We supply small milling machines to general workshops and training shops. We need a swivel machine vise for them, to hold work for milling and drilling, at 5,000 a year.

1. It holds work up to 90 mm wide and 90 mm thick, gripped at least 28 mm deep. For light cuts it also holds flat stock up to 220 mm long.
2. It grips with at least 13 kN for no more than 250 N of hand force, and keeps its grip when the hand lets go.
3. Users will sometimes pull with 320 N. Nothing may crack or stay bent. Expect 50,000 clampings at 13 kN.
4. Tightening must not lift the work off the face it rests on.
5. Sawn work whose sides are out of parallel by 0.5 mm in 100 mm must be gripped across its full width.
6. The vise turns through a full circle, is set to any angle and is read to 1 degree. It holds that angle against 1.5 kN acting sideways, 100 mm from the swivel centre.
7. It mounts on tables with 14 mm T-slots, with two M12 bolts in the middle slot and loose keys to align it. That slot is 125 mm from the table's front edge.
8. With the vise square across the table, the handle turns full circles. At every other angle the vise must still open and close.
9. The handle comes off without tools. The drive also fits the 12 mm hexagon sockets that the shops already have.
10. The face that the work rests on is at most 110 mm above the table. The whole vise weighs at most 20 kg.
11. It works in cutting fluid and metal chips. Chips must be cleared without dismantling, and must not jam the drive.

The designer's answer:

**Hand force and grip**

The grip comes from a Tr18 x 4 screw and a 150 mm handle. At a friction of 0.12 the thread takes 8 mm x tan(4.5° + 7.1°) = 1.65 N m per kN. Friction on the ways eats about an eighth of the push, so 13 kN at the jaws needs 15 kN in the screw: 25 N m, or about 165 N on the ball.

For the hard pull I size at 360 N, above the 320 N asked. That is 360 x 0.15 = 54 N m, about 32 kN in the screw and 28 kN at the jaws.

A two-start thread would halve the 26 turns of full travel, but its lead angle of 9° exceeds the friction angle of 7°, and the grip would run back.

**Keeping the work down**

The simple layout bolts the moving jaw flat to its nut. The screw then pushes 29 mm below the ways while the work pushes back about 16 mm above them. At 13 kN, a jaw 91 mm long would lift at the front with 13 x 45 / 91 = 6.4 kN.

Instead the nut has a hook that rises into the jaw, with a ramp 27° from upright. The ramp presses on a hardened half ball of 16 mm, seated in the jaw 11 mm above the ways. It pulls the jaw down with tan 27° = 0.51 of the forward force, or tan(27° − 6.8°) = 0.37 after friction. That force acts 67 mm ahead of the jaw's tail: 0.37 x 67 = 25, against 32 − 11 = 21 for work touching only the top of the plates. The jaw stays down.

The half ball also lets the jaw turn to meet sawn work. The jaw's tongue has 0.2 mm of play in the 40 mm channel at the front and 1 mm at the tail, so it swings 0.65 mm in 100.

**Where the thrust goes**

A screw that travels through a fixed nut would carry the handle 104 mm further out at full opening. So the screw stays in place and the nut travels.

The thrust lands on the end wall. A plain shoulder of 30 mm there would add 0.12 x 15 kN x 11.75 mm = 21 N m, and the hand force would reach about 300 N. A 17 x 30 x 4 needle thrust bearing removes nearly all of that. It lies at the bottom of a 15 mm deep bore, and the screw's own shoulder closes it off from chips with a 0.25 mm gap. A collar outside the wall takes the pull of opening.

The screw's shank is 13 mm, under the thread's 13.5 mm core, so that the nut can run over it. At the hard pull it sees 241 MPa of compression and 125 MPa of torsion, 324 MPa combined. Quenched and tempered C45 yields at 430 MPa in this size, so the plain shank takes that.

**The hook and the fixed jaw**

The hook is 40 mm wide and about 29 mm thick at its root: (32,000 x 18 + 12,000 x 24) / 5,600 + 12,000 / 1,160 = 165 MPa before the notch is counted. The notch roughly doubles it, which is too much for grey iron of 300 MPa strength. The nut is therefore ductile iron (FCD500), with a 7.5 mm root radius. That yields at 320 MPa, and the 320 N asked already gives about 290 at the notch: too close for a rough factor, so the root isn't yet shown to hold.

The fixed jaw can't rely on friction: two M8 screws at 25 kN each hold only 6 kN. A 10 x 8 key across the ways takes the 28 kN, at 28,000 / (60 x 3.2) = 146 MPa on iron that bears some 900 in compression. The two screws, 31 mm ahead of the jaw's back edge, take the tipping: 28 x 30 / 31 = 27 kN, or 14 kN each.

For long stock, both jaws are tapped at both ends. The hardened plates are 32 mm high on 29 mm jaws, so a plate moved to the outer end leaves a 3 mm lip above the jaw.

**Turning and locking**

One central bolt would need its nut under the lead screw's nut, where 8.5 mm is free; an M10 nut and washer need 10.4. Two M10 T-bolts in a circular T-slot of 63 mm radius stand in the open instead. At 20 kN each they hold 2 x 20,000 x 0.12 x 0.063 = 300 N m, against 150 asked. A pivot pin keeps the centre. The scale is a cone round the base with 360 engraved ticks and a figure at every 10 degrees.

The table bolts sit 13 mm above the table and the vise's underside is at 33, so the body passes over their nuts.

**Cranking over a table**

The screw axis is 66 mm above the table and the handle reaches 163 mm, so a full turn dips below the table top. With the vise square across the table, the ball stays at least 195 mm from the swivel axis and passes in front of the edge at 125. Raising the screw enough to clear the table everywhere would break the height limit.

At other angles the hinged handle works in half turns. It goes over the top from one side to the other, then folds back through the line of the screw. Its socket slides off the 12 mm hexagon.

**Making the pieces**

At 5,000 a year, patterns, core boxes and drill jigs pay.

- Base, body and jaws are sand-cast grey iron (FC300), which asks for draft, fillets and machining stock. The body's channel is open at one end for the T-slot cutter.
- Nut, socket and handle are cast in ductile iron.
- Screw, collar and pins are turned from C45.
- Plates are milled from 42CrMo4 bar, hardened and ground. The half ball is turned from 100Cr6 and hardened.
- The key is cut from drawn steel and ground.

Bearing, T-bolts, nuts, washers, screws, oiler and the nut's sealing disc are bought.

**Order of assembly**

1. Press in the oiler. Put the bearing on the screw, run the screw into the nut and close the nut's front with the disc.
2. Slide both into the body from the open end. Fit the collar with 0.05 mm of end play and lock it.
3. Screw a plate to each jaw. Grease the half ball into the moving jaw, lower the jaw slantwise under the hook, and set the two screws behind the hook.
4. Tap in the key and draw the fixed jaw down from below.
5. Put the pivot pin into the base from above and the T-bolts from below. Lower the vise on, then fit washers and nuts.
6. Pin the handle into its socket and slip it on.

**Check against the brief**

1. Work size: met. Jaws 100 mm wide, opening 104, plates 32 high. Long stock: met, 256 mm between the lips, for light cuts only.
2. Grip: met by calculation, 14.7 kN at about 190 N. Holding with the hand off: to be tested with an oiled thread under vibration; 4.5° of lead against 7° of friction.
3. Hard pulls and life: to be tested. The hook's root, the front corners of the moving jaw's pocket and the corner behind the screw's shoulder are estimated to come near their limits at 54 N m. Their notch stresses, and their fatigue over 50,000 clampings, must be worked out before release, and sections or radii enlarged where they fall short.
4. Lifting: to be tested. By calculation the moving jaw stays down for work up to the top of the plates, but the fixed jaw's give under load isn't counted; its tilt, and the lift that this causes, must still be calculated. Friction leaves 0.37 of pull-down, not the ramp's 0.51.
5. Sawn work: met, 0.65 mm in 100. The price is 1 mm of side play at the jaw's tail.
6. Swivel: full circle met; holding met by calculation, 300 N m. Reading to 1 degree: met, with a tick at each degree and figures at every 10, starting from 0. With ticks alone the user would have to count them from a known setting. The figures are 4 mm high and stand below the ticks: the cone's face is 15 mm high and the longest ticks take 8, which leaves 7 mm. The price is one more operation on the base. With the vise square across the table the scale shows 0 or 180, depending on which way round the base lies.
7. Table: met, 14 mm slots and keyway, bolts 200 mm apart. The table bolts and loose keys are accessories and not part of this design. The bolts are tightened with the vise across the slot, as it covers them when it lies along it.
8. Cranking: met; full circles square across the table, half turns elsewhere.
9. Handle and drive: met. The socket slides off by hand, and the screw's hexagon is 11.9 mm across flats.
10. Height: met on the ways, 95 mm; missed for long flat stock, which lies on top of the jaws at 124 mm. Reaching 110 would take 14 mm off the jaws, which need their height for the 28 mm grip, or off the body and base, so this is a question to the buyer: may long stock lie at 124 mm? Mass: met, 17.9 kg.
11. Chips: to be tested. Windows of 52 x 23 mm on both sides let them out, but there are no rubber seals, and with the jaws shut 55 mm of thread lies bare. Cutting fluid: to be tested too, as it can reach the bearing through the 0.25 mm gap. If the drive jams or rusts, it needs a wiper on the thread or a seal at the shoulder.

Two more trade-offs: the ways are ground but not hardened, so they will mark and wear sooner, and the fixed jaw only comes off with the vise lifted from its base.

I won't release the model below until the buyer has answered about the 124 mm and the vise has passed the tests still open under 2, 3, 4 and 11.

design.py (build123d, millimetres) builds the pieces and their assembly, and ends with product, the parts list, where each made piece names the folder of its shop programs. Its other words: bodies: what moves as one, the first standing still; joins: how the copies of a body hold; joints: a tree, each at 0 in the pose drawn; after: joints that move first; holds_by: the pair that keeps a setting, or hand, or load; stops: copies that meet at the end of a range; couples: gears, screws, belts and cables; order: each copy with the way it comes from, and how far; show: about six seconds of the product at work; stands: false if it is held, hung or bolted down; mounted: what a wall, door or bench holds; comes_out: pulls right out; edge: stands at a table's edge; yearly: how many are made in a year; spec: the ratings, loads, sizes and flows of such a product; turn: leaves its place by turning.

FILE: design.py
"""100 mm lock-down milling vise on a swivel base."""

from math import atan, cos, degrees, radians, sin, tan

from build123d import *

# X runs along the screw from the swivel axis toward the fixed jaw.

# Base
base_h, base_turn = 33, -13
foot_end_r, foot_side_r, foot_side_angle, foot_h, foot_draft = 117, 98, 55, 12.5, 4
gutter_out, gutter_in, gutter_z, land_z = 92, 83, 9, 14.5
skirt_r, skirt_foot_r, skirt_z = 88.5, 94, 16.5
scale_top_r, scale_r, scale_z = 79.5, 86, 19.5
tick_l, tick5_l, tick10_l = 5, 6.5, 8  # a tick at each degree
digit_h, digit_w, digit_line, digit_x, digit_turn = 4, 2, 0.4, 11.5, 2  # figures below every tenth tick, their digits 2 degrees apart
digit_paths = "aciga", "bh", "acfdgi", "acig df", "adf ci", "cadfig", "cagifd", "aci", "aciga df", "fdacig"  # strokes of 0 to 9 on a grid with the rows abc, def, ghi
line_w, line_angle = 0.25, 60  # ticks and index are engraved vees
index_angle = 17  # the index and the scale's zero stand beside the ear's slot
slot_w, table_bolt_x = 14, 100  # M12 table bolts, 200 apart
seat_d, seat_z = 25, 13  # for M12 washers
keyway_depth, table_key_x, m6_thread, m6_hole = 4, 78, 9, 12  # table keys for 14 mm T-slots (DIN 650), on M6 screws
hollow_r, hollow_h = 47, 19
track_r, track_w, tee_w, tee_z, tee_h = 63, 12, 20, 10, 12  # 12 mm T-slot, 4 deeper than DIN 650, so that a slackened bolt hangs clear of the floor and its entry
entry_angle, bolt_entry_d, bolt_entry_h, cutter_entry_d = 25, 26, tee_z + 1, 16.5  # the lips still carry a bolt that stands over the cutter's entry
pivot_d, pivot_l, pivot_depth, pivot_edge = 20, 10.5, 11, 1  # the pin is shut in between base and body
spigot_d, spigot_l, pivot_play = 16, 10, 0.05

# Body, heights from its underside
# The ways are ground iron, not flame-hardened
jaw_w, flange_w = 100, 142
bed_x0, bed_x1, bed_h, bed_corner, bed_draft = -164, 104, 62, 8, 1
flange_x0, flange_x1, flange_corner, flange_draft = -185, 125, 14, 3
floor_h, rim_h, rim_w, rim_gap, gap_slope, gap_r = 9.5, 15, 7, 67, 35, 4
ear_r, pad_root_w, pad_tip_w, pad_h, pad_y, pad_r = 79.5, 55, 32, 17.5, 51, 1
window_x0, window_x1, window_top, window_edge = -140, -88, 33, 1.5
boss_x, boss_w, housing_d = -134, 40, 30.5  # the end wall's boss, in which the thrust bearing and the screw's shoulder lie sunk
axis_h = 33
channel_w, chamber_w, groove_w, groove_z0, groove_z1 = 40, 52, 60, 36, 48
channel_r, groove_r = 9, 21  # both run out in front of the boss
wall_x0, wall_x1, wall_h, spot_d = -162.5, -149, 56, 33  # the seats of collar and bearing; the jaw's tongue passes over the wall
oiler_d, oiler_l, oiler_tight, oil_hole_d = 6, 6, 0.02, 3
index_w, index_h = 10, 7  # a line on a milled pad of the far ear, flush with the scale's edge
key_x, key_w, key_h, key_r, key_gap = 86.5, 10, 8, 0.8, 1  # DIN 6885 section
bed_slot_w, jaw_slot_w = key_w - 0.03, key_w - 0.01  # both ground: the key is driven into the ways, and the screws draw the jaw down on it
hold_x, hold_y, hold_seat = 73, 40, 9  # M8 x 70 screws of the fixed jaw
stock = 2  # the usual machining stock on the castings

# Jaws, heights from the ways
jaw_h, fixed_l, moving_l, jaw_edge = 29, 39, 91, 0.4
plate_t, plate_h = 11, 32
plate_screw_y, plate_seat, plate_lift = 29, 2.7, 0.1  # the moving plate is set clear of the ways
m8_clear, m8_head, m8_thread, m8_hole = 9, 15, 16, 20
hold_thread, hold_hole = 20, 24
tongue_h, front_play, rear_play = 5, 0.2, 1  # the tongue lets the jaw swing 0.65 in 100 to meet sawn work
flank_x = 76  # behind this the front tongue narrows at 45 degrees, away from the pocket's corners
pocket_x, pocket_w, pocket_h, pocket_gap, pocket_flare = 19.5, 44, 24, 2.5, 5  # from the movable jaw's back
pocket_r, knee_z, knee_r = 4, 2, 10  # the pocket's front corners carry the grip, and are round right through its mouth
segment_d, segment_x, segment_z, ramp_angle, seat_angle = 16, 67, 11, 27, 30
set_x, set_z, set_long, set_short, set_play = 0.5, 13, 20, 8, 0.3

# Screw and nut
stroke, lead, thread_d, thread_l = 104, 4, 18, 84  # Tr18 x 4 left hand (ISO 2904); its tip never leaves the nut
shank_d = 13
shoulder_d, shoulder_l, shoulder_cone = 30, 8, 2.5  # a stiff backing for the bearing; its cone to the shank enters the nut's countersink
hex_edge, collar_start, relief_l, journal_edge, thread_start, runout = 1.5, 1.25, 3, 1, 2.5, 4  # chamfers and reliefs
journal_d, journal_play, washer_t, cage_t = 17, 0.04, 1, 2  # needle bearing AXK 1730
collar_d, collar_l, collar_edge = 30, 14, 0.5
collar_thread, collar_pitch, end_play = 16, 1.5, 0.05  # the collar engages 0.8 d, as a nut does, and takes only the pull of opening
collar_screw_d, collar_screw_angles = 6, (30, 150)
collar_screw_l, brass_tip = 5, 1  # brass tips spare the thread
hex_af, hex_play, hex_d = 12, 0.1, 13.5  # 12 mm drive hexagon
nut_l, nut_top, barrel_r, barrel_w, nose_d = 137, 22, 17, 30, 28  # the nose follows the shoulder into the boss
wing_w, wing_taper_l, wing_taper, slide_play = 59, 10, 4, 0.15
nut_thread_l, clear_d = 88, 19  # the rest of the nut is bored clear
plug_d, plug_t, plug_seat, plug_tight = 22, 2, 3, 0.05  # a domed disc, struck flat so that it spreads in its seat, keeps chips out
hook_top, hook_root_r, hook_tip = 51, 7.5, 2

# Handle
hinge_x, pin_d, pin_l, pin_edge = -220, 8, 24, 0.6
pin_play, knurl_l, knurl_tight = 0.05, 5, 0.04  # the pin is knurled in the near cheek and slides in the rest
socket_l, socket_d, socket_neck, belly_x, belly_d, fork_d, mouth_d = 35, 25.5, 9, 20, 27.5, 25, 15
fork_r, fork_slope = 10.5, 9
fork_w, fork_play, pilot_d = 14, 0.2, 12.2
handle_l, ball_d, bar_d, bar_tip_d, lean = 150, 27, 17, 12.5, 3.5
eye_r, eye_l, eye_stock = 9, 14.5, 1.5
flat_l = eye_l + 0.5

# Places that follow from these
bed_z, axis_z = base_h + bed_h, base_h + axis_h
fixed_x = bed_x1 - fixed_l
moving_x = fixed_x - 2 * plate_t - moving_l
shoulder_x = wall_x1 + 2 * washer_t + cage_t
nut_x = shoulder_x + shoulder_l + stroke
channel_x = boss_x + 1
scale_slope = degrees(atan((base_h - scale_z) / (scale_r - scale_top_r)))
line_depth = line_w / 2 / tan(radians(line_angle / 2))
index_place = Rot(Z=90 + index_angle) * Pos(X=ear_r) * Rot(Y=90)
ramp = tan(radians(ramp_angle))
hook_x = moving_x + set_x + set_short + set_long + set_play - nut_x
wing_z0, wing_z1 = groove_z0 - axis_h + slide_play, groove_z1 - axis_h - 0.05
fork_top = fork_r / cos(radians(fork_slope)) + eye_r * tan(radians(fork_slope))
fork_root = eye_r / cos(radians(lean)) + fork_top * tan(radians(lean))
hex_x0 = hinge_x + eye_r + 0.5 - shoulder_x
hex_x1 = wall_x0 - collar_l - 1 - shoulder_x
journal_x = wall_x0 + relief_l + 1 - shoulder_x
relief_x = journal_x - relief_l
oiler_x = (shoulder_x + journal_x + wall_x1) / 2
thread_x1 = shoulder_l + nut_l - plug_seat - 1
thread_x0 = thread_x1 - thread_l
UP = (Align.CENTER, Align.CENTER, Align.MIN)
DOWN = (Align.CENTER, Align.CENTER, Align.MAX)


def block(x0, x1, width, z0, z1):
    """A box that is centred on the XZ plane."""
    return Solid.make_box(x1 - x0, width, z1 - z0, Plane((x0, -width / 2, z0)))


def walls(part):
    """The upright faces that the last feature made."""
    return [f for f in part.faces(Select.LAST) if abs(f.normal_at().Z) < 1e-6]


def drilled(d, depth):
    """A blind hole down from the origin, with the drill's point."""
    with BuildPart(mode=Mode.PRIVATE) as hole:
        with BuildSketch(Plane.XZ):
            Polygon((0, 0), (0, -depth - 0.3 * d), (d / 2, -depth), (d / 2, 0), align=None)
        revolve()
    return hole.part


def m8_tapped(thread=m8_thread, depth=m8_hole):
    return drilled(6.8, depth) + Solid.make_cylinder(4, thread, Plane((0, 0, -thread)))


def engraved(start, end):
    """A vee along X, in a face that lies on z = 0."""
    with BuildPart(mode=Mode.PRIVATE) as line:
        with BuildSketch(Plane.YZ.offset(start)):
            Polygon((0, -line_depth), (line_w, line_depth), (-line_w, line_depth), align=None)
        extrude(amount=end - start)
    return line.part


def tick(k):
    """The place and the length of the tick at k degrees; its X axis runs down the scale."""
    return Rot(Z=index_angle + k) * Pos(scale_top_r, 0, base_h) * Rot(Y=scale_slope), tick_l if k % 5 else tick5_l if k % 10 else tick10_l


def digit(path):
    """A digit round the origin, in a face that lies on z = 0; its foot points along X."""
    down, across = (digit_h - digit_line) / 2, (digit_w - digit_line) / 2
    with BuildPart(mode=Mode.PRIVATE) as figure:
        with BuildSketch(Plane.XY.offset(-line_depth)):
            for line in path.split():
                for ends in zip(line, line[1:]):
                    (row0, column0), (row1, column1) = [divmod("abcdefghi".index(end), 3) for end in ends]
                    with Locations(((row0 + row1 - 2) / 2 * down, (column0 + column1 - 2) / 2 * across)):
                        Rectangle(abs(row1 - row0) * down + digit_line, abs(column1 - column0) * across + digit_line)
        extrude(amount=2 * line_depth)
    return figure.part


def scale_figures():
    """The digits of 0 to 350, each square to its own part of the cone."""
    digits = [digit(path) for path in digit_paths]
    return [tick(k + digit_turn * (i - (len(str(k)) - 1) / 2))[0] * Pos(X=digit_x) * digits[int(c)]
            for k in range(0, 360, 10) for i, c in enumerate(str(k))]


def lens(r):
    """The foot's plan: two arcs of radius r, and tangents that meet on the X axis."""
    a = radians(foot_side_angle)
    with BuildSketch(mode=Mode.PRIVATE) as plan:
        with BuildLine():
            arc = ThreePointArc((r * cos(a), r * sin(a)), (0, r), (-r * cos(a), r * sin(a)))
            Line(arc @ 0, (r / cos(a), 0))
            Line(arc @ 1, (-r / cos(a), 0))
            mirror(about=Plane.XZ)
        make_face()
    return plan.sketch


def base_foot():
    """The part of the base that stays as cast."""
    with BuildPart() as foot:
        with BuildSketch():
            add(lens(foot_side_r))
        extrude(amount=foot_h, taper=foot_draft)
        fillet(foot.edges().group_by(Axis.Z)[-1], 1.5)
        with BuildSketch(Plane.XY.offset(gutter_z)):
            add(lens(gutter_out))
        extrude(amount=foot_h, taper=-20, mode=Mode.SUBTRACT)
        with BuildSketch(Plane.XY.offset(gutter_z)):
            add(lens(gutter_in))
        extrude(amount=land_z - gutter_z, taper=20)
        fillet(foot.edges().group_by(Axis.Z)[-1], 1.5)
        fillet(foot.edges().filter_by_position(Axis.Z, gutter_z - 0.1, gutter_z + 0.1), 2)
        Cone(foot_end_r, foot_end_r - base_h * tan(radians(foot_draft)), base_h, align=UP, mode=Mode.INTERSECT)
        with Locations((0, 0, gutter_z)):
            Cone(skirt_foot_r, skirt_r, skirt_z - gutter_z, align=UP)
    return foot.part


def base_hollow():
    with BuildPart() as hollow:
        Cone(hollow_r, hollow_r - 2, hollow_h, align=UP)
        fillet(hollow.edges().sort_by(Axis.Z)[-1], 5)
    return hollow.part


def make_base():
    with BuildPart() as base:
        add(base_foot())
        with BuildSketch(Plane.XZ):
            Polygon((0, skirt_z), (scale_r, skirt_z), (scale_r, scale_z), (scale_top_r, base_h), (0, base_h), align=None)
        revolve()
        add(base_hollow(), mode=Mode.SUBTRACT)
        with Locations((0, 0, base_h)):
            CounterBoreHole(spigot_d / 2, pivot_d / 2, pivot_depth)
        # Circular T-slot, with a way in for the bolts from below and for the cutter from above
        with BuildSketch(Plane.XZ):
            with Locations((track_r, tee_z)):
                Rectangle(tee_w, tee_h, align=(Align.CENTER, Align.MIN))
                Rectangle(track_w, base_h, align=(Align.CENTER, Align.MIN))
        revolve(mode=Mode.SUBTRACT)
        with PolarLocations(track_r, 1, entry_angle):
            Cylinder(bolt_entry_d / 2, bolt_entry_h, align=UP, mode=Mode.SUBTRACT)
            Cylinder(cutter_entry_d / 2, base_h, align=UP, mode=Mode.SUBTRACT)
        # Bolt slots and keyway
        with BuildSketch():
            with PolarLocations(foot_end_r, 2):
                SlotCenterToCenter(2 * (foot_end_r - table_bolt_x), slot_w)
        extrude(amount=skirt_z, mode=Mode.SUBTRACT)
        add(block(-foot_end_r, foot_end_r, slot_w, 0, keyway_depth), mode=Mode.SUBTRACT)
        with Locations((table_bolt_x, 0, seat_z), (-table_bolt_x, 0, seat_z)):
            Cylinder(seat_d / 2, base_h, align=UP, mode=Mode.SUBTRACT)
        with Locations(*[Location((x, 0, keyway_depth), (180, 0, 0)) for x in (table_key_x, -table_key_x)]):
            add(drilled(5, m6_hole), mode=Mode.SUBTRACT)
            Cylinder(3, m6_thread, align=DOWN, mode=Mode.SUBTRACT)
        # Ticks and figures of the degree scale
        add([place * engraved(-1, length) for place, length in map(tick, range(360))] + scale_figures(), mode=Mode.SUBTRACT)
    return base.part


def make_pivot_pin():
    with BuildPart() as pin:
        Cylinder((pivot_d - pivot_play) / 2, pivot_l, align=DOWN)
        Cylinder((spigot_d - pivot_play) / 2, spigot_l, align=UP)
        rims = pin.edges().filter_by(GeomType.CIRCLE).sort_by(Axis.Z)
        chamfer([rims[0], rims[-1]], pivot_edge)
    return pin.part


def body_casting():
    """The outside of the body, before the core takes its room."""
    flange_l, middle = flange_x1 - flange_x0, (flange_x0 + flange_x1) / 2
    with BuildPart() as bed:
        with BuildSketch(Plane.XY.offset(bed_h)) as plan:
            with Locations((bed_x0, 0)):
                Rectangle(bed_x1 - bed_x0, jaw_w, align=(Align.MIN, Align.CENTER))
            fillet(plan.vertices().group_by(Axis.X)[0], bed_corner)
            fillet(plan.vertices().group_by(Axis.X)[-1], 1.5)
        extrude(amount=floor_h - bed_h)
        draft(walls(bed), Plane.XY.offset(bed_h), bed_draft)
    with BuildPart() as ears:
        Cylinder(2 * ear_r, floor_h, align=UP)
        with BuildSketch(Plane.XY.offset(floor_h)) as plan:
            half = [(pad_tip_w / 2, ear_r), (pad_root_w / 2, jaw_w / 2), (pad_root_w / 2, -jaw_w / 2), (pad_tip_w / 2, -ear_r)]
            Polygon(*[(-x, -y) for x, y in half[::-1]], *half[::-1], align=None)
            Circle(ear_r - floor_h * tan(radians(flange_draft)) - 0.2, mode=Mode.INTERSECT)
            fillet(plan.vertices(), 3)
        extrude(amount=pad_h + stock - floor_h, taper=flange_draft)
        fillet(ears.edges(Select.LAST).group_by(Axis.Z)[0], 2)
        Cone(ear_r, ear_r - bed_h * tan(radians(flange_draft)), bed_h, align=UP, mode=Mode.INTERSECT)
    with BuildPart() as body:
        # Flange, with a rim round its gutter that is open beside the ears
        with BuildSketch():
            with Locations((middle, 0)):
                RectangleRounded(flange_l, flange_w, flange_corner)
        extrude(amount=rim_h, taper=flange_draft)
        with BuildSketch(Plane.XY.offset(floor_h)):
            with Locations((middle, 0)):
                RectangleRounded(flange_l - 2 * rim_w, flange_w - 2 * rim_w, flange_corner - rim_w)
        extrude(amount=rim_h - floor_h, taper=-10, mode=Mode.SUBTRACT)
        fillet(body.edges().group_by(Axis.Z)[-1], 1.5)
        fillet(body.edges().filter_by_position(Axis.Z, floor_h - 0.1, floor_h + 0.1), 3)
        with BuildSketch(Plane.XZ) as gap:
            top = rim_h + 0.1
            half = [(rim_gap / 2, floor_h), (rim_gap / 2 + (top - floor_h) * tan(radians(gap_slope)), top), (rim_gap, top), (rim_gap, bed_h)]
            Polygon(*half, *[(-x, z) for x, z in half[::-1]], align=None)
            fillet([v for v in gap.vertices() if v.Y > floor_h and abs(v.X) < rim_gap], gap_r)
        extrude(amount=ear_r, both=True, mode=Mode.SUBTRACT)
        add(bed.part)
        fillet(body.edges(Select.LAST).filter_by_position(Axis.Z, floor_h - 0.1, floor_h + 0.1), 3)
        add(ears.part)
    return body.part


def body_core():
    """Chamber, channel and window as cast."""
    with BuildPart() as boss:
        add(block(flange_x0, flange_x1, flange_w, -floor_h, floor_h))
        with BuildSketch(Plane.XY.offset(floor_h)) as plan:
            back = 2 * (boss_x - window_x0)
            half = [(boss_x, boss_w / 2), (boss_x - back, boss_w / 2 + back)]
            Polygon(*half, *[(x, -y) for x, y in half[::-1]], align=None)
            fillet(plan.vertices(), 2)
        extrude(amount=window_top - floor_h)
        fillet(boss.edges(Select.LAST).group_by(Axis.Z)[0], 2)
    with BuildPart() as core:
        # Window, with rounded mouths
        for y, depth, more in ((0, jaw_w / 2 + 1, 0), (jaw_w / 2 + 1, 7, window_edge + 0.5)):
            with BuildSketch(Plane.XZ.offset(y)):
                with Locations(((window_x0 + window_x1) / 2, window_top / 2)):
                    RectangleRounded(window_x1 - window_x0 + 2 * more, window_top + 2 * more, 3 + more)
            extrude(amount=depth)
        fillet(core.faces().filter_by(Axis.Y).sort_by(Axis.Y)[1].inner_wires().edges(), window_edge)
        mirror(about=Plane.XZ)
        with BuildSketch(Plane.YZ.offset(boss_x)) as chamber:
            with Locations((0, floor_h)):
                Rectangle(chamber_w, groove_z1 - stock - floor_h, align=(Align.CENTER, Align.MIN))
            fillet(chamber.vertices(), 4)
            with Locations((0, groove_z0)):
                Rectangle(channel_w - 2 * stock, bed_h, align=(Align.CENTER, Align.MIN))
        extrude(amount=bed_x1 + 8 - boss_x)
        add(boss.part, mode=Mode.SUBTRACT)
    return core.part


def make_body():
    with BuildPart() as body:
        add(body_casting())
        add(body_core(), mode=Mode.SUBTRACT)
        # Channel, which runs on over the end wall, and grooves for the nut's wings
        add(block(flange_x0, flange_x1, channel_w, wall_h, bed_h), mode=Mode.SUBTRACT)
        for width, r, top in ((channel_w, channel_r, bed_h), (groove_w, groove_r, groove_z1)):
            with BuildSketch(Plane.XY.offset(groove_z0)):
                with Locations((channel_x, 0)):
                    RectangleRounded(flange_x1 - flange_x0, width, r, align=(Align.MIN, Align.CENTER))
            extrude(amount=top - groove_z0, mode=Mode.SUBTRACT)
        # Bearing housing, journal, collar seat and oil way
        with BuildSketch(Plane((wall_x1, 0, axis_h), z_dir=(1, 0, 0))):
            Circle(housing_d / 2)
        extrude(amount=boss_x - wall_x1, mode=Mode.SUBTRACT)
        with BuildSketch(Plane((wall_x0, 0, axis_h), z_dir=(1, 0, 0))):
            Circle(journal_d / 2)
        extrude(amount=wall_x1 - wall_x0, mode=Mode.SUBTRACT)
        with BuildSketch(Plane((wall_x0, 0, axis_h), z_dir=(-1, 0, 0))):
            Circle(spot_d / 2)
        extrude(amount=5, mode=Mode.SUBTRACT)
        with Locations((oiler_x, 0, wall_h)):
            add(drilled(oiler_d, oiler_l + 1), mode=Mode.SUBTRACT)
            Cylinder(oil_hole_d / 2, wall_h - axis_h, align=DOWN, mode=Mode.SUBTRACT)
        # Key slot and screws of the fixed jaw
        add(block(key_x - bed_slot_w / 2, key_x + bed_slot_w / 2, 2 * ear_r, bed_h - key_h / 2, bed_h), mode=Mode.SUBTRACT)
        with Locations(*[Location((hold_x, y, 0), (180, 0, 0)) for y in (hold_y, -hold_y)]):
            CounterBoreHole(m8_clear / 2, m8_head / 2, hold_seat, bed_h)
        # Pivot, bolt slots, nut seats and index
        Cylinder(spigot_d / 2, floor_h, align=UP, mode=Mode.SUBTRACT)
        with BuildSketch():
            with PolarLocations(ear_r, 2, 90):
                SlotCenterToCenter(2 * (ear_r - track_r), slot_w)
        extrude(amount=pad_h + stock, mode=Mode.SUBTRACT)
        with BuildSketch(Plane.YZ):
            with Locations((pad_y, pad_h)):
                RectangleRounded(ear_r, rim_h, pad_r, align=Align.MIN)
            mirror(about=Plane.YZ)
        extrude(amount=pad_root_w / 2, both=True, mode=Mode.SUBTRACT)
        with Locations(index_place):
            Box(index_h, index_w, stock, align=(Align.MAX, Align.CENTER, Align.MAX))
        add(index_place * engraved(-index_h, 1), mode=Mode.SUBTRACT)
    return body.part


def make_key():
    with BuildPart() as key:
        with BuildSketch(Plane.XZ):
            RectangleRounded(key_w, key_h, key_r)
        extrude(amount=jaw_w / 2, both=True)
    return key.part


def plate_holes(length):
    """Where a plate is screwed on, at either end of a jaw."""
    return [Location((x, y, plate_h / 2), (0, way, 0)) for x, way in ((0, -90), (length, 90)) for y in (plate_screw_y, -plate_screw_y)]


def hold_holes():
    return [Location((hold_x - fixed_x, y, 0), (180, 0, 0)) for y in (hold_y, -hold_y)]


def make_fixed_jaw():
    with BuildPart() as jaw:
        Box(fixed_l, jaw_w, jaw_h, align=(Align.MIN, Align.CENTER, Align.MIN))
        chamfer(jaw.edges().group_by(Axis.Z)[-1], jaw_edge)
        with Locations((key_x - fixed_x, 0, 0)):
            Box(jaw_slot_w, jaw_w, key_h / 2 + key_gap, align=UP, mode=Mode.SUBTRACT)
        with Locations(*plate_holes(fixed_l)):
            add(m8_tapped(), mode=Mode.SUBTRACT)
        with Locations(*hold_holes()):
            add(m8_tapped(hold_thread, hold_hole), mode=Mode.SUBTRACT)
    return jaw.part


def jaw_pocket():
    """The cored room for the hook; its front wall leans with the ramp, and flares clear of the hook's root."""
    def front(z):
        return segment_x + pocket_gap / cos(radians(ramp_angle)) + (z - segment_z) * ramp

    with BuildPart() as pocket:
        with BuildSketch(Plane.XZ) as side:
            Polygon((pocket_x, -2 * tongue_h), (front(knee_z) + pocket_flare, -2 * tongue_h), (front(knee_z), knee_z), (front(pocket_h), pocket_h),
                    (pocket_x, pocket_h), align=None)
            fillet(side.vertices().group_by(Axis.Y)[1], knee_r)
        extrude(amount=pocket_w / 2, both=True)
        fillet([e for e in pocket.edges().filter_by(Plane.XZ) if e.center().X > front(knee_z)], pocket_r)
        fillet(pocket.edges().group_by(Axis.Z)[-1] + pocket.edges().filter_by(Axis.Z), 2)
    return pocket.part

def make_movable_jaw():
    with BuildPart() as jaw:
        Box(moving_l, jaw_w, jaw_h, align=(Align.MIN, Align.CENTER, Align.MIN))
        chamfer(jaw.edges().group_by(Axis.Z)[-1], jaw_edge)
        add(block(0, pocket_x, channel_w - rear_play, -tongue_h, 0))
        with BuildSketch():
            side = (channel_w - front_play) / 2
            Polygon((flank_x - side, 0), (flank_x, -side), (moving_l, -side), (moving_l, side), (flank_x, side), align=None)
        extrude(amount=-tongue_h)
        add(jaw_pocket(), mode=Mode.SUBTRACT)
        # The segment's seat, open toward the pocket's mouth
        with Locations(Location((segment_x, 0, segment_z), (0, 90 - seat_angle, 0))):
            Sphere(segment_d / 2, rotation=(0, 0, 90), mode=Mode.SUBTRACT)
            Cylinder(segment_d / 2, 20, rotation=(0, 0, 90), align=DOWN, mode=Mode.SUBTRACT)
        with Locations(*plate_holes(moving_l)):
            add(m8_tapped(), mode=Mode.SUBTRACT)
        with Locations(Location((0, 0, set_z), (0, -90, 0))):
            Cylinder(4, pocket_x, align=DOWN, mode=Mode.SUBTRACT)
    return jaw.part


def make_jaw_plate():
    """Its back lies on z = 0."""
    with BuildPart() as plate:
        Box(plate_h, jaw_w, plate_t, align=UP)
        chamfer(plate.edges().filter_by(Axis.Z, reverse=True), jaw_edge)
        with Locations((0, plate_screw_y, plate_t), (0, -plate_screw_y, plate_t)):
            CounterBoreHole(m8_clear / 2, m8_head / 2, plate_t - plate_seat)
        fillet(plate.edges().filter_by(GeomType.CIRCLE).group_by(Axis.Z)[1].sort_by(SortBy.RADIUS)[-2:], 0.5)
    return plate.part


def make_segment():
    with BuildPart() as segment:
        Sphere(segment_d / 2, arc_size1=0, align=UP)
    return segment.part


def ramp_x(z):
    """The ramp's place at a height over the nut's axis."""
    return moving_x + segment_x - nut_x + (z - (bed_h - axis_h) - segment_z) * ramp

def make_wedge_nut():
    """The origin is on the thread's axis, in the end of the nose."""
    with BuildPart() as nut:
        with BuildSketch(Plane.XZ) as side:
            Polygon((hook_x, wing_z0), (nut_l, wing_z0), (nut_l, nut_top), (ramp_x(nut_top), nut_top), (ramp_x(hook_top - hook_tip), hook_top - hook_tip),
                    (ramp_x(hook_top - hook_tip), hook_top), (hook_x, hook_top), align=None)
            fillet([v for v in side.vertices() if v.Y == nut_top and v.X < nut_l], hook_root_r)
        extrude(amount=(channel_w - slide_play) / 2, both=True)
        # Wings, tapered where they enter their grooves
        with BuildSketch(Plane.XY.offset(wing_z0)):
            half = [(nut_l, wing_w / 2), (hook_x + wing_taper_l, wing_w / 2), (hook_x, wing_w / 2 - wing_taper)]
            Polygon(*half, *[(x, -y) for x, y in half[::-1]], align=None)
        extrude(amount=wing_z1 - wing_z0)
        # Barrel and nose
        with BuildSketch(Plane.YZ.offset(hook_x)):
            Circle(barrel_r)
            Rectangle(barrel_w, barrel_w, mode=Mode.INTERSECT)
        extrude(amount=nut_l - hook_x)
        with BuildSketch(Plane.YZ):
            Circle(nose_d / 2)
        extrude(amount=hook_x)
        # Thread, clear bore and the plug's seat
        with Locations(Location((0, 0, 0), (0, -90, 0))):
            CounterSinkHole(thread_d / 2, clear_d / 2, nut_l, 90)
        with Locations(Location((nut_l, 0, 0), (0, 90, 0))):
            add(drilled(clear_d, nut_l - nut_thread_l), mode=Mode.SUBTRACT)
            Cylinder(plug_d / 2, plug_seat, align=DOWN, mode=Mode.SUBTRACT)
    return nut.part


def make_lead_screw():
    """The origin is in the shoulder's bearing face."""
    r_hex, r_collar, r_journal, r_shank, r_thread = hex_d / 2, collar_thread / 2, (journal_d - journal_play) / 2, shank_d / 2, thread_d / 2
    with BuildPart() as screw:
        with BuildSketch():
            with BuildLine():
                Polyline((hex_x0, 0), (hex_x0, r_hex - hex_edge), (hex_x0 + hex_edge, r_hex), (hex_x1, r_hex),
                         (hex_x1 + collar_start, r_collar), (relief_x - thread_start, r_collar), (relief_x, r_hex), (journal_x, r_hex),
                         (journal_x, r_collar), (journal_x + journal_edge, r_journal), (0, r_journal), (0, shoulder_d / 2), (shoulder_l, shoulder_d / 2),
                         (shoulder_l, r_shank + shoulder_cone), (shoulder_l + shoulder_cone, r_shank), (thread_x0 - runout, r_shank), (thread_x0, r_thread),
                         (thread_x1 - thread_start, r_thread), (thread_x1, r_thread - thread_start), (thread_x1, 0), close=True)
            make_face()
        revolve(axis=Axis.X)
        with BuildSketch(Plane.YZ.offset(hex_x0)):
            Circle(collar_thread)
            RegularPolygon((hex_af - hex_play) / 2, 6, major_radius=False, rotation=30, mode=Mode.SUBTRACT)
        extrude(amount=hex_x1 - hex_x0, mode=Mode.SUBTRACT)
    return screw.part


def make_collar():
    with BuildPart() as collar:
        Cylinder(collar_d / 2, collar_l, align=UP)
        Hole(collar_thread / 2)
        chamfer(collar.edges().filter_by(GeomType.CIRCLE), collar_edge)
        with Locations((0, 0, collar_l / 2)):
            with PolarLocations(0.4 * collar_d, 2, collar_screw_angles[0], collar_screw_angles[1] - collar_screw_angles[0], endpoint=True):
                Cylinder(collar_screw_d / 2, collar_l, rotation=(0, 90, 0), mode=Mode.SUBTRACT)
    return collar.part


def socket_casting():
    """The origin is on the hinge; the socket's mouth looks toward +X."""
    with BuildPart() as socket:
        with BuildSketch():
            Polygon((-fork_r - 1, 0), (socket_l, 0), (socket_l, socket_d / 2), (socket_l - socket_neck, socket_d / 2 + 0.3), (belly_x, belly_d / 2),
                    (-fork_r - 1, fork_d / 2), align=None)
        revolve(axis=Axis.X)
        with BuildSketch(Plane.XZ):
            slope = radians(fork_slope)
            with BuildLine():
                nose = ThreePointArc((-fork_r * sin(slope), fork_r * cos(slope)), (-fork_r, 0), (-fork_r * sin(slope), -fork_r * cos(slope)))
                far = 2 * socket_l
                Polyline(nose @ 1, (far, -fork_r / cos(slope) - far * tan(slope)), (far, fork_r / cos(slope) + far * tan(slope)), nose @ 0)
            make_face()
        extrude(amount=belly_d, both=True, mode=Mode.INTERSECT)
    return socket.part


def make_socket():
    with BuildPart() as socket:
        add(socket_casting())
        add(block(-belly_d, fork_root, fork_w, -belly_d, belly_d), mode=Mode.SUBTRACT)
        with BuildSketch(Plane.YZ):
            RegularPolygon(hex_af / 2, 6, major_radius=False, rotation=30)
            Circle(pilot_d / 2)
        extrude(amount=socket_l, mode=Mode.SUBTRACT)
        with Locations(Location((socket_l, 0, 0), (0, 90, 0))):
            Cone(0, mouth_d / 2, mouth_d / 2, align=DOWN, mode=Mode.SUBTRACT)
        Cylinder(pin_d / 2, belly_d, rotation=(90, 0, 0), mode=Mode.SUBTRACT)
    return socket.part


def handle_casting():
    """The origin is on the hinge; the bar stands along +Z."""
    with BuildPart() as eye:
        with BuildSketch(Plane.XZ) as side:
            Circle(eye_r + eye_stock)
            Rectangle(2 * (eye_r + eye_stock), eye_l, align=(Align.CENTER, Align.MIN))
            fillet(side.vertices().group_by(Axis.Y)[-1], 3)
        extrude(amount=bar_d / 2 + 0.2, taper=2)
        mirror(about=Plane.XZ)
    with BuildPart() as handle:
        with BuildSketch(Plane.XZ) as side:
            Polygon((0, eye_l - 2), (bar_d / 2 - 0.2, eye_l - 2), (bar_tip_d / 2, handle_l), (0, handle_l), align=None)
            with Locations((0, handle_l)):
                Circle(ball_d / 2)
            split(bisect_by=Plane.YZ)
            fillet([v for v in side.vertices() if v.X > 1 and eye_l < v.Y < handle_l], 3)
        revolve()
        add(eye.part)
    return handle.part


def make_handle():
    with BuildPart() as handle:
        add(handle_casting())
        with BuildSketch(Plane.YZ):
            with GridLocations(fork_w - fork_play + bar_d, 0, 2, 1):
                Rectangle(bar_d, 2 * flat_l)
        extrude(amount=bar_d, both=True, mode=Mode.SUBTRACT)
        with BuildSketch(Plane.XZ):
            Rectangle(2 * bar_d, 2 * flat_l)
            Circle(eye_r, mode=Mode.SUBTRACT)
            Rectangle(2 * eye_r, flat_l, align=(Align.CENTER, Align.MIN), mode=Mode.SUBTRACT)
        extrude(amount=bar_d, both=True, mode=Mode.SUBTRACT)
        Cylinder(pin_d / 2, bar_d, rotation=(90, 0, 0), mode=Mode.SUBTRACT)
    return handle.part


def make_hinge_pin():
    with BuildPart() as pin:
        Cylinder((pin_d - pin_play) / 2, pin_l)
        with Locations((0, 0, pin_l / 2)):
            Cylinder((pin_d + knurl_tight) / 2, knurl_l, align=DOWN)
        rims = pin.edges().filter_by(GeomType.CIRCLE).sort_by(Axis.Z)
        chamfer([rims[0], rims[-1]], pin_edge)
    return pin.part


# Bought parts
def hex_key(part, af, z, depth):
    with BuildSketch(Plane.XY.offset(z), mode=Mode.PRIVATE) as socket:
        RegularPolygon(af / 2, 6, major_radius=False)
    return part - Solid.extrude(socket.face(), (0, 0, -depth))


def make_cap_screw(length):
    with BuildPart() as screw:
        Cylinder(6.5, 8, align=UP)
        Cylinder(4, length, align=DOWN)
        chamfer(screw.edges().sort_by(Axis.Z)[-1], 0.7)
        chamfer(screw.edges().sort_by(Axis.Z)[0], 0.6)
    return hex_key(screw.part, 6, 8, 4.4)


def make_set_screw(d, length):
    with BuildPart() as screw:
        Cylinder(d / 2, length, align=DOWN)
        chamfer(screw.edges().sort_by(Axis.Z)[0], 0.6)
    return hex_key(screw.part, d / 2, 0, 0.39 * min(length, 20))


def make_collar_screw():
    with BuildPart() as screw:
        add(make_set_screw(collar_screw_d, collar_screw_l))
        with Locations((0, 0, -collar_screw_l)):
            Cylinder(2, brass_tip, align=DOWN)
    return screw.part


def make_nut_plug():
    """As flattened in its seat."""
    with BuildPart() as plug:
        Cylinder((plug_d + plug_tight) / 2, plug_t, align=UP)
    return plug.part


def make_ring(bore, d, t):
    with BuildPart() as ring:
        Cylinder(d / 2, t, align=UP)
        Hole(bore / 2)
    return ring.part


def make_swivel_nut():
    with BuildPart() as nut:
        Cylinder(9.3, 8.4, align=UP)
        chamfer(nut.edges().filter_by(GeomType.CIRCLE), 1.2)
        with BuildSketch():
            RegularPolygon(8, 6, major_radius=False)
        extrude(amount=8.4, mode=Mode.INTERSECT)
        Hole(5)
    return nut.part


def make_t_bolt():
    with BuildPart() as bolt:
        Cylinder(12.5, 7, align=UP)
        Box(25, 18, 7, align=UP, mode=Mode.INTERSECT)
        Cylinder(5, 40, align=DOWN)
        chamfer(bolt.edges().sort_by(Axis.Z)[0], 0.8)
    return bolt.part


def make_oiler():
    with BuildPart() as oiler:
        Cylinder((oiler_d + oiler_tight) / 2, oiler_l, align=DOWN)
        Hole(1.5, 0.8)
        with Locations((0, 0, -1.7)):
            Sphere(1.6)
    return oiler.part


if __name__ == "__main__":
    forward, back = Rot(Y=90), Rot(Y=-90)
    sides = (-1, 1)
    plate, plate_screw, hold_screw = make_jaw_plate(), make_cap_screw(16), make_cap_screw(70)
    t_bolt, washer, swivel_nut = make_t_bolt(), make_ring(10.5, 20, 2), make_swivel_nut()
    thrust_washer, collar_screw = make_ring(journal_d, shoulder_d, washer_t), make_collar_screw()
    plates = [Pos(fixed_x, 0, bed_z + plate_h / 2) * back, Pos(moving_x + moving_l, 0, bed_z + plate_h / 2) * forward]
    collar_at = Pos(wall_x0 - end_play - collar_l, 0, axis_z) * Rot(X=-90) * forward
    hinge = Pos(hinge_x, 0, axis_z)
    assembly = Compound(children=[
        Rot(Z=base_turn) * make_base(),  # Base-1
        Pos(0, 0, base_h - pivot_depth + pivot_l) * make_pivot_pin(),  # Pivot pin-1
        *[Pos(0, s * track_r, tee_z + tee_h) * Rot(X=180) * t_bolt for s in sides],  # T-bolt
        *[Pos(0, s * track_r, base_h + pad_h) * washer for s in sides],  # Washer
        *[Pos(0, s * track_r, base_h + pad_h + 2) * Rot(Z=30) * swivel_nut for s in sides],  # Swivel nut
        Pos(0, 0, base_h) * make_body(),  # Body-1
        Pos(oiler_x, 0, base_h + wall_h) * make_oiler(),  # Oiler-1
        Pos(key_x, 0, bed_z) * make_key(),  # Key-1
        Pos(fixed_x, 0, bed_z) * make_fixed_jaw(),  # Fixed jaw-1
        *[Pos(hold_x, s * hold_y, base_h + hold_seat) * Rot(X=180) * hold_screw for s in sides],  # Fixed jaw screw
        Pos(moving_x, 0, bed_z) * make_movable_jaw(),  # Movable jaw-1
        *[Pos(Z=lift) * place * plate for place, lift in zip(plates, (0, plate_lift))],  # Jaw plate
        *[place * Pos(0, s * plate_screw_y, plate_seat) * plate_screw for place in plates for s in sides],  # Plate screw
        Pos(moving_x + segment_x, 0, bed_z + segment_z) * Rot(Y=90 + ramp_angle) * make_segment(),  # Segment-1
        Pos(moving_x + set_x + set_short, 0, bed_z + set_z) * back * make_set_screw(8, set_long),  # Jaw set screw-1
        Pos(moving_x + set_x, 0, bed_z + set_z) * back * make_set_screw(8, set_short),  # Jaw lock screw-1
        Pos(nut_x, 0, axis_z) * make_wedge_nut(),  # Wedge nut-1
        Pos(nut_x + nut_l - plug_seat, 0, axis_z) * forward * make_nut_plug(),  # Nut plug-1
        Pos(shoulder_x, 0, axis_z) * make_lead_screw(),  # Lead screw-1
        *[Pos(x, 0, axis_z) * forward * thrust_washer for x in (wall_x1, shoulder_x - washer_t)],  # Thrust washer
        Pos(wall_x1 + washer_t, 0, axis_z) * forward * make_ring(journal_d, shoulder_d, cage_t),  # Needle cage-1
        collar_at * make_collar(),  # Collar-1
        *[collar_at * Rot(Z=a) * Pos(collar_thread / 2 + brass_tip + collar_screw_l, 0, collar_l / 2) * forward * collar_screw for a in collar_screw_angles],  # Collar screw
        hinge * make_socket(),  # Socket-1
        hinge * Rot(Y=lean) * make_handle(),  # Handle-1
        hinge * Rot(X=90) * make_hinge_pin(),  # Hinge pin-1
    ])


def made(folder, material, finish, *threads):
    return {"folder": folder, "material": material, "finish": finish, **({"threads": list(threads)} if threads else {})}


def thread(male, d, pitch, start, end):
    return {"male": male, "d": d, "pitch": pitch, "from": start, "to": end}


blue, black = "#12739e paint", "#2b2b2d paint"
turns = stroke / lead * 360
slackened = {"near lock": 60, "far lock": 60}
product = {
    "name": "100 mm swivel milling vise",
    "yearly": 5000,
    # "cast iron" is grey iron FC300 and "ductile iron" FCD500; on the painted pieces the ways, the scale and the fitting faces are masked and stay bare
    "pieces": {
        "Base": made("base", "cast iron", blue),
        "Pivot pin": made("pivot_pin", "steel C45", "steel"),
        "Body": made("body", "cast iron", blue),
        "Key": made("key", "alloy steel 42CrMo4", "steel"),
        "Fixed jaw": made("fixed_jaw", "cast iron", "steel"),
        "Movable jaw": made("movable_jaw", "cast iron", "steel"),
        "Jaw plate": made("jaw_plate", "alloy steel 42CrMo4", "steel"),
        "Segment": made("segment", "bearing steel 100Cr6", "steel"),
        "Wedge nut": made("wedge_nut", "ductile iron", "cast iron", thread(False, thread_d, lead, [0, 0, 0], [nut_thread_l, 0, 0])),
        "Lead screw": made("lead_screw", "steel C45", "blackened steel", thread(True, thread_d, lead, [thread_x0, 0, 0], [thread_x1, 0, 0]),
                           thread(True, collar_thread, collar_pitch, [hex_x1, 0, 0], [relief_x, 0, 0])),
        "Collar": made("collar", "steel C45", "blackened steel", thread(False, collar_thread, collar_pitch, [0, 0, 0], [0, 0, collar_l])),
        "Socket": made("socket", "ductile iron", black),
        "Handle": made("handle", "ductile iron", black),
        "Hinge pin": made("hinge_pin", "steel C45", "steel"),
        "T-bolt": {"bought": "T-bolt M10x40 for 12 mm slots, class 8.8, to GB/T 37", "finish": "blackened steel", "material": "steel",
                   "threads": [thread(True, 10, 1.5, [0, 0, -40], [0, 0, -14])]},
        "Washer": {"bought": "ISO7089 M10", "finish": "blackened steel"},  # 300 HV
        "Swivel nut": {"bought": "ISO4032 M10", "finish": "zinc steel"},
        "Oiler": {"bought": "press-in ball oiler JB/T 7940.4, 6 x 6", "finish": "brass", "material": "brass"},
        "Fixed jaw screw": {"bought": "ISO4762 M8x70", "finish": "blackened steel"},  # class 12.9
        "Plate screw": {"bought": "ISO4762 M8x16", "finish": "blackened steel"},
        "Jaw set screw": {"bought": f"ISO4026 M8x{set_long}", "finish": "blackened steel"},
        "Jaw lock screw": {"bought": f"ISO4026 M8x{set_short}", "finish": "blackened steel"},
        "Collar screw": {"bought": f"brass-tipped set screw M{collar_screw_d}x{collar_screw_l}", "finish": "blackened steel", "material": "steel",
                         "threads": [thread(True, collar_screw_d, 1, [0, 0, -collar_screw_l], [0, 0, 0])]},
        "Nut plug": {"bought": f"sealing disc DIN 470, {plug_d} x {plug_t}", "finish": "zinc steel", "material": "steel"},
        "Thrust washer": {"bought": "thrust bearing washer AS 1730", "finish": "steel", "material": "bearing steel"},
        "Needle cage": {"bought": "thrust needle cage AXK 1730", "finish": "steel", "material": "bearing steel"},
    },
    "bodies": {
        "base": ["Base-1", "Pivot pin-1"],  # the pin is free to turn with either casting
        # Slackened T-bolts and washers ride loosely in the ears, and the needle cage turns at half the screw's speed
        "vise": ["Body-1", "Oiler-1", "Key-1", "Fixed jaw-1", "Fixed jaw screw-1", "Fixed jaw screw-2", "Jaw plate-1", "Plate screw-1", "Plate screw-2",
                 "T-bolt-1", "T-bolt-2", "Washer-1", "Washer-2", "Thrust washer-1", "Needle cage-1"],
        "near nut": ["Swivel nut-1"],
        "far nut": ["Swivel nut-2"],
        "screw": ["Lead screw-1", "Thrust washer-2", "Collar-1", "Collar screw-1", "Collar screw-2"],
        "socket": ["Socket-1", "Hinge pin-1"],
        "handle": ["Handle-1"],
        # The jaw follows the nut with 0.3 of lost motion, and the segment swivels in its seat
        "jaw": ["Wedge nut-1", "Nut plug-1", "Segment-1", "Movable jaw-1", "Jaw plate-2", "Plate screw-3", "Plate screw-4", "Jaw set screw-1", "Jaw lock screw-1"],
    },
    "joins": [["Oiler-1", "Body-1", "press"], ["Key-1", "Body-1", "press"], ["Hinge pin-1", "Socket-1", "press"], ["Nut plug-1", "Wedge nut-1", "press"]],
    "joints": [
        {"name": "swivel", "type": "hinge", "on": "base", "moves": "vise", "at": [0, 0, base_h], "axis": [0, 0, 1], "after": slackened,
         "holds_by": ["Body-1", "Base-1"]},
        *[{"name": f"{side} lock", "type": "screw", "on": "vise", "moves": f"{side} nut", "at": [0, y, base_h + pad_h], "axis": [0, 0, 1], "pitch": 1.5,
           "range": [0, 7 * 360], "comes_out": True} for side, y in (("near", -track_r), ("far", track_r))],
        {"name": "crank", "type": "hinge", "on": "vise", "moves": "screw", "at": [wall_x1, 0, axis_z], "axis": [1, 0, 0], "range": [-turns, 0]},
        {"name": "jaw", "type": "slide", "on": "vise", "moves": "jaw", "at": [nut_x, 0, axis_z], "axis": [1, 0, 0], "range": [-stroke, 0]},
        {"name": "pull off", "type": "slide", "on": "screw", "moves": "socket", "at": [hinge_x + socket_l, 0, axis_z], "axis": [-1, 0, 0], "range": [0, 30],
         "comes_out": True},
        {"name": "fold", "type": "hinge", "on": "socket", "moves": "handle", "at": [hinge_x, 0, axis_z], "axis": [0, -1, 0], "range": [0, 180 + 2 * lean],
         "holds_by": "hand"},
    ],
    "stops": [
        {"joint": "jaw", "at": 0, "between": ["Jaw plate-2", "Jaw plate-1"]},
        {"joint": "jaw", "at": -stroke, "between": ["Wedge nut-1", "Lead screw-1"]},
        {"joint": "pull off", "at": 0, "between": ["Handle-1", "Lead screw-1"]},
        {"joint": "fold", "at": 0, "between": ["Handle-1", "Socket-1"]},
        {"joint": "fold", "at": 180 + 2 * lean, "between": ["Handle-1", "Socket-1"]},
    ],
    "couples": [{"follows": "jaw", "drive": "crank", "ratio": lead / 360, "between": ["Wedge nut-1", "Lead screw-1"], "left": True}],
    "order": [
        {"put": ["Base-1"]},
        {"put": ["Pivot pin-1"], "from": [0, 0, 1], "travel": 20},
        *[{"put": [bolt], "turn": {"at": [0, 0, 0], "axis": [0, 0, 1], "angle": base_turn + entry_angle - at}, "from": [0, 0, -1], "travel": 65}
          for bolt, at in (("T-bolt-1", -90), ("T-bolt-2", 90))],
        {"group": "vise", "steps": [
            {"put": ["Body-1"]},
            {"put": ["Oiler-1"], "from": [0, 0, 1], "travel": 15},
            {"group": "drive", "steps": [
                {"put": ["Lead screw-1"]},
                *[{"put": [ring], "from": [-1, 0, 0], "travel": 70} for ring in ("Thrust washer-2", "Needle cage-1", "Thrust washer-1")],
                {"put": ["Wedge nut-1"], "from": [1, 0, 0], "travel": 40},
                {"put": ["Nut plug-1"], "from": [1, 0, 0], "travel": 10}]},
            {"put": ["@drive"], "from": [1, 0, 0], "travel": 340},
            {"put": ["Collar-1"], "from": [-1, 0, 0], "travel": 55},
            *[{"put": [f"Collar screw-{k + 1}"], "from": [0, -cos(radians(a)), -sin(radians(a))], "travel": 8} for k, a in enumerate(collar_screw_angles)],
            {"group": "movable jaw", "steps": [
                {"put": ["Movable jaw-1"]},
                {"put": ["Jaw plate-2"], "from": [1, 0, 0], "travel": 10},
                {"put": ["Plate screw-3", "Plate screw-4"], "from": [1, 0, 0], "travel": 30},
                {"put": ["Segment-1"], "from": [-cos(radians(seat_angle)), 0, -sin(radians(seat_angle))], "travel": 70}]},
            {"put": ["@movable jaw"], "path": [[17 * ramp, 0, 17], [0, 0, 25]]},
            {"put": ["Jaw set screw-1"], "from": [-1, 0, 0], "travel": 40},
            {"put": ["Jaw lock screw-1"], "from": [-1, 0, 0], "travel": 15},
            {"put": ["Key-1"], "from": [0, 0, 1], "travel": 10},
            {"group": "fixed jaw", "steps": [
                {"put": ["Fixed jaw-1"]},
                {"put": ["Jaw plate-1"], "from": [-1, 0, 0], "travel": 10},
                {"put": ["Plate screw-1", "Plate screw-2"], "from": [-1, 0, 0], "travel": 30}]},
            {"put": ["@fixed jaw"], "from": [0, 0, 1], "travel": 40},
            {"put": ["Fixed jaw screw-1", "Fixed jaw screw-2"], "from": [0, 0, -1], "travel": 85}]},
        {"put": ["@vise"], "from": [0, 0, 1], "travel": 40},
        {"put": ["Washer-1", "Washer-2"], "from": [0, 0, 1], "travel": 20},
        {"put": ["Swivel nut-1", "Swivel nut-2"], "from": [0, 0, 1], "travel": 20},
        {"group": "crank", "steps": [
            {"put": ["Socket-1"]},
            {"put": ["Handle-1"], "from": [-1, 0, 0], "travel": 30},
            {"put": ["Hinge pin-1"], "from": [0, -1, 0], "travel": 30}]},
        {"put": ["@crank"], "from": [-1, 0, 0], "travel": 35},
    ],
    "show": [
        {"move": {"crank": -14 * 360}, "seconds": 2.2},
        {"move": slackened, "seconds": 0.3},
        {"move": {"swivel": 30}, "seconds": 0.8},
        {"move": {"near lock": 0, "far lock": 0}, "seconds": 0.3},
        {"move": {"crank": 0}, "seconds": 2.2},
        {"move": {"fold": 90 + lean}, "seconds": 0.7},
    ],
    "mounted": ["Base-1"],
    "stands": False,
    "edge": [-1, 0, 125],
    "spec": {
        "grams": 17900,
        "work": [{"drive": "crank", "by": "arm", "out": "jaw", "travel": stroke, "newtons": 14700}],
        # The rated grip takes about 30 N m; the hardest pull by hand gives 32 kN in the screw and 28 kN at the jaws
        "loads": [{"joint": "crank", "newton_metres": 54}, {"on": "Jaw plate-1", "newtons": 28000, "way": [1, 0, 0]},
                  {"on": "Jaw plate-2", "newtons": 28000, "way": [-1, 0, 0]}],
    },
}
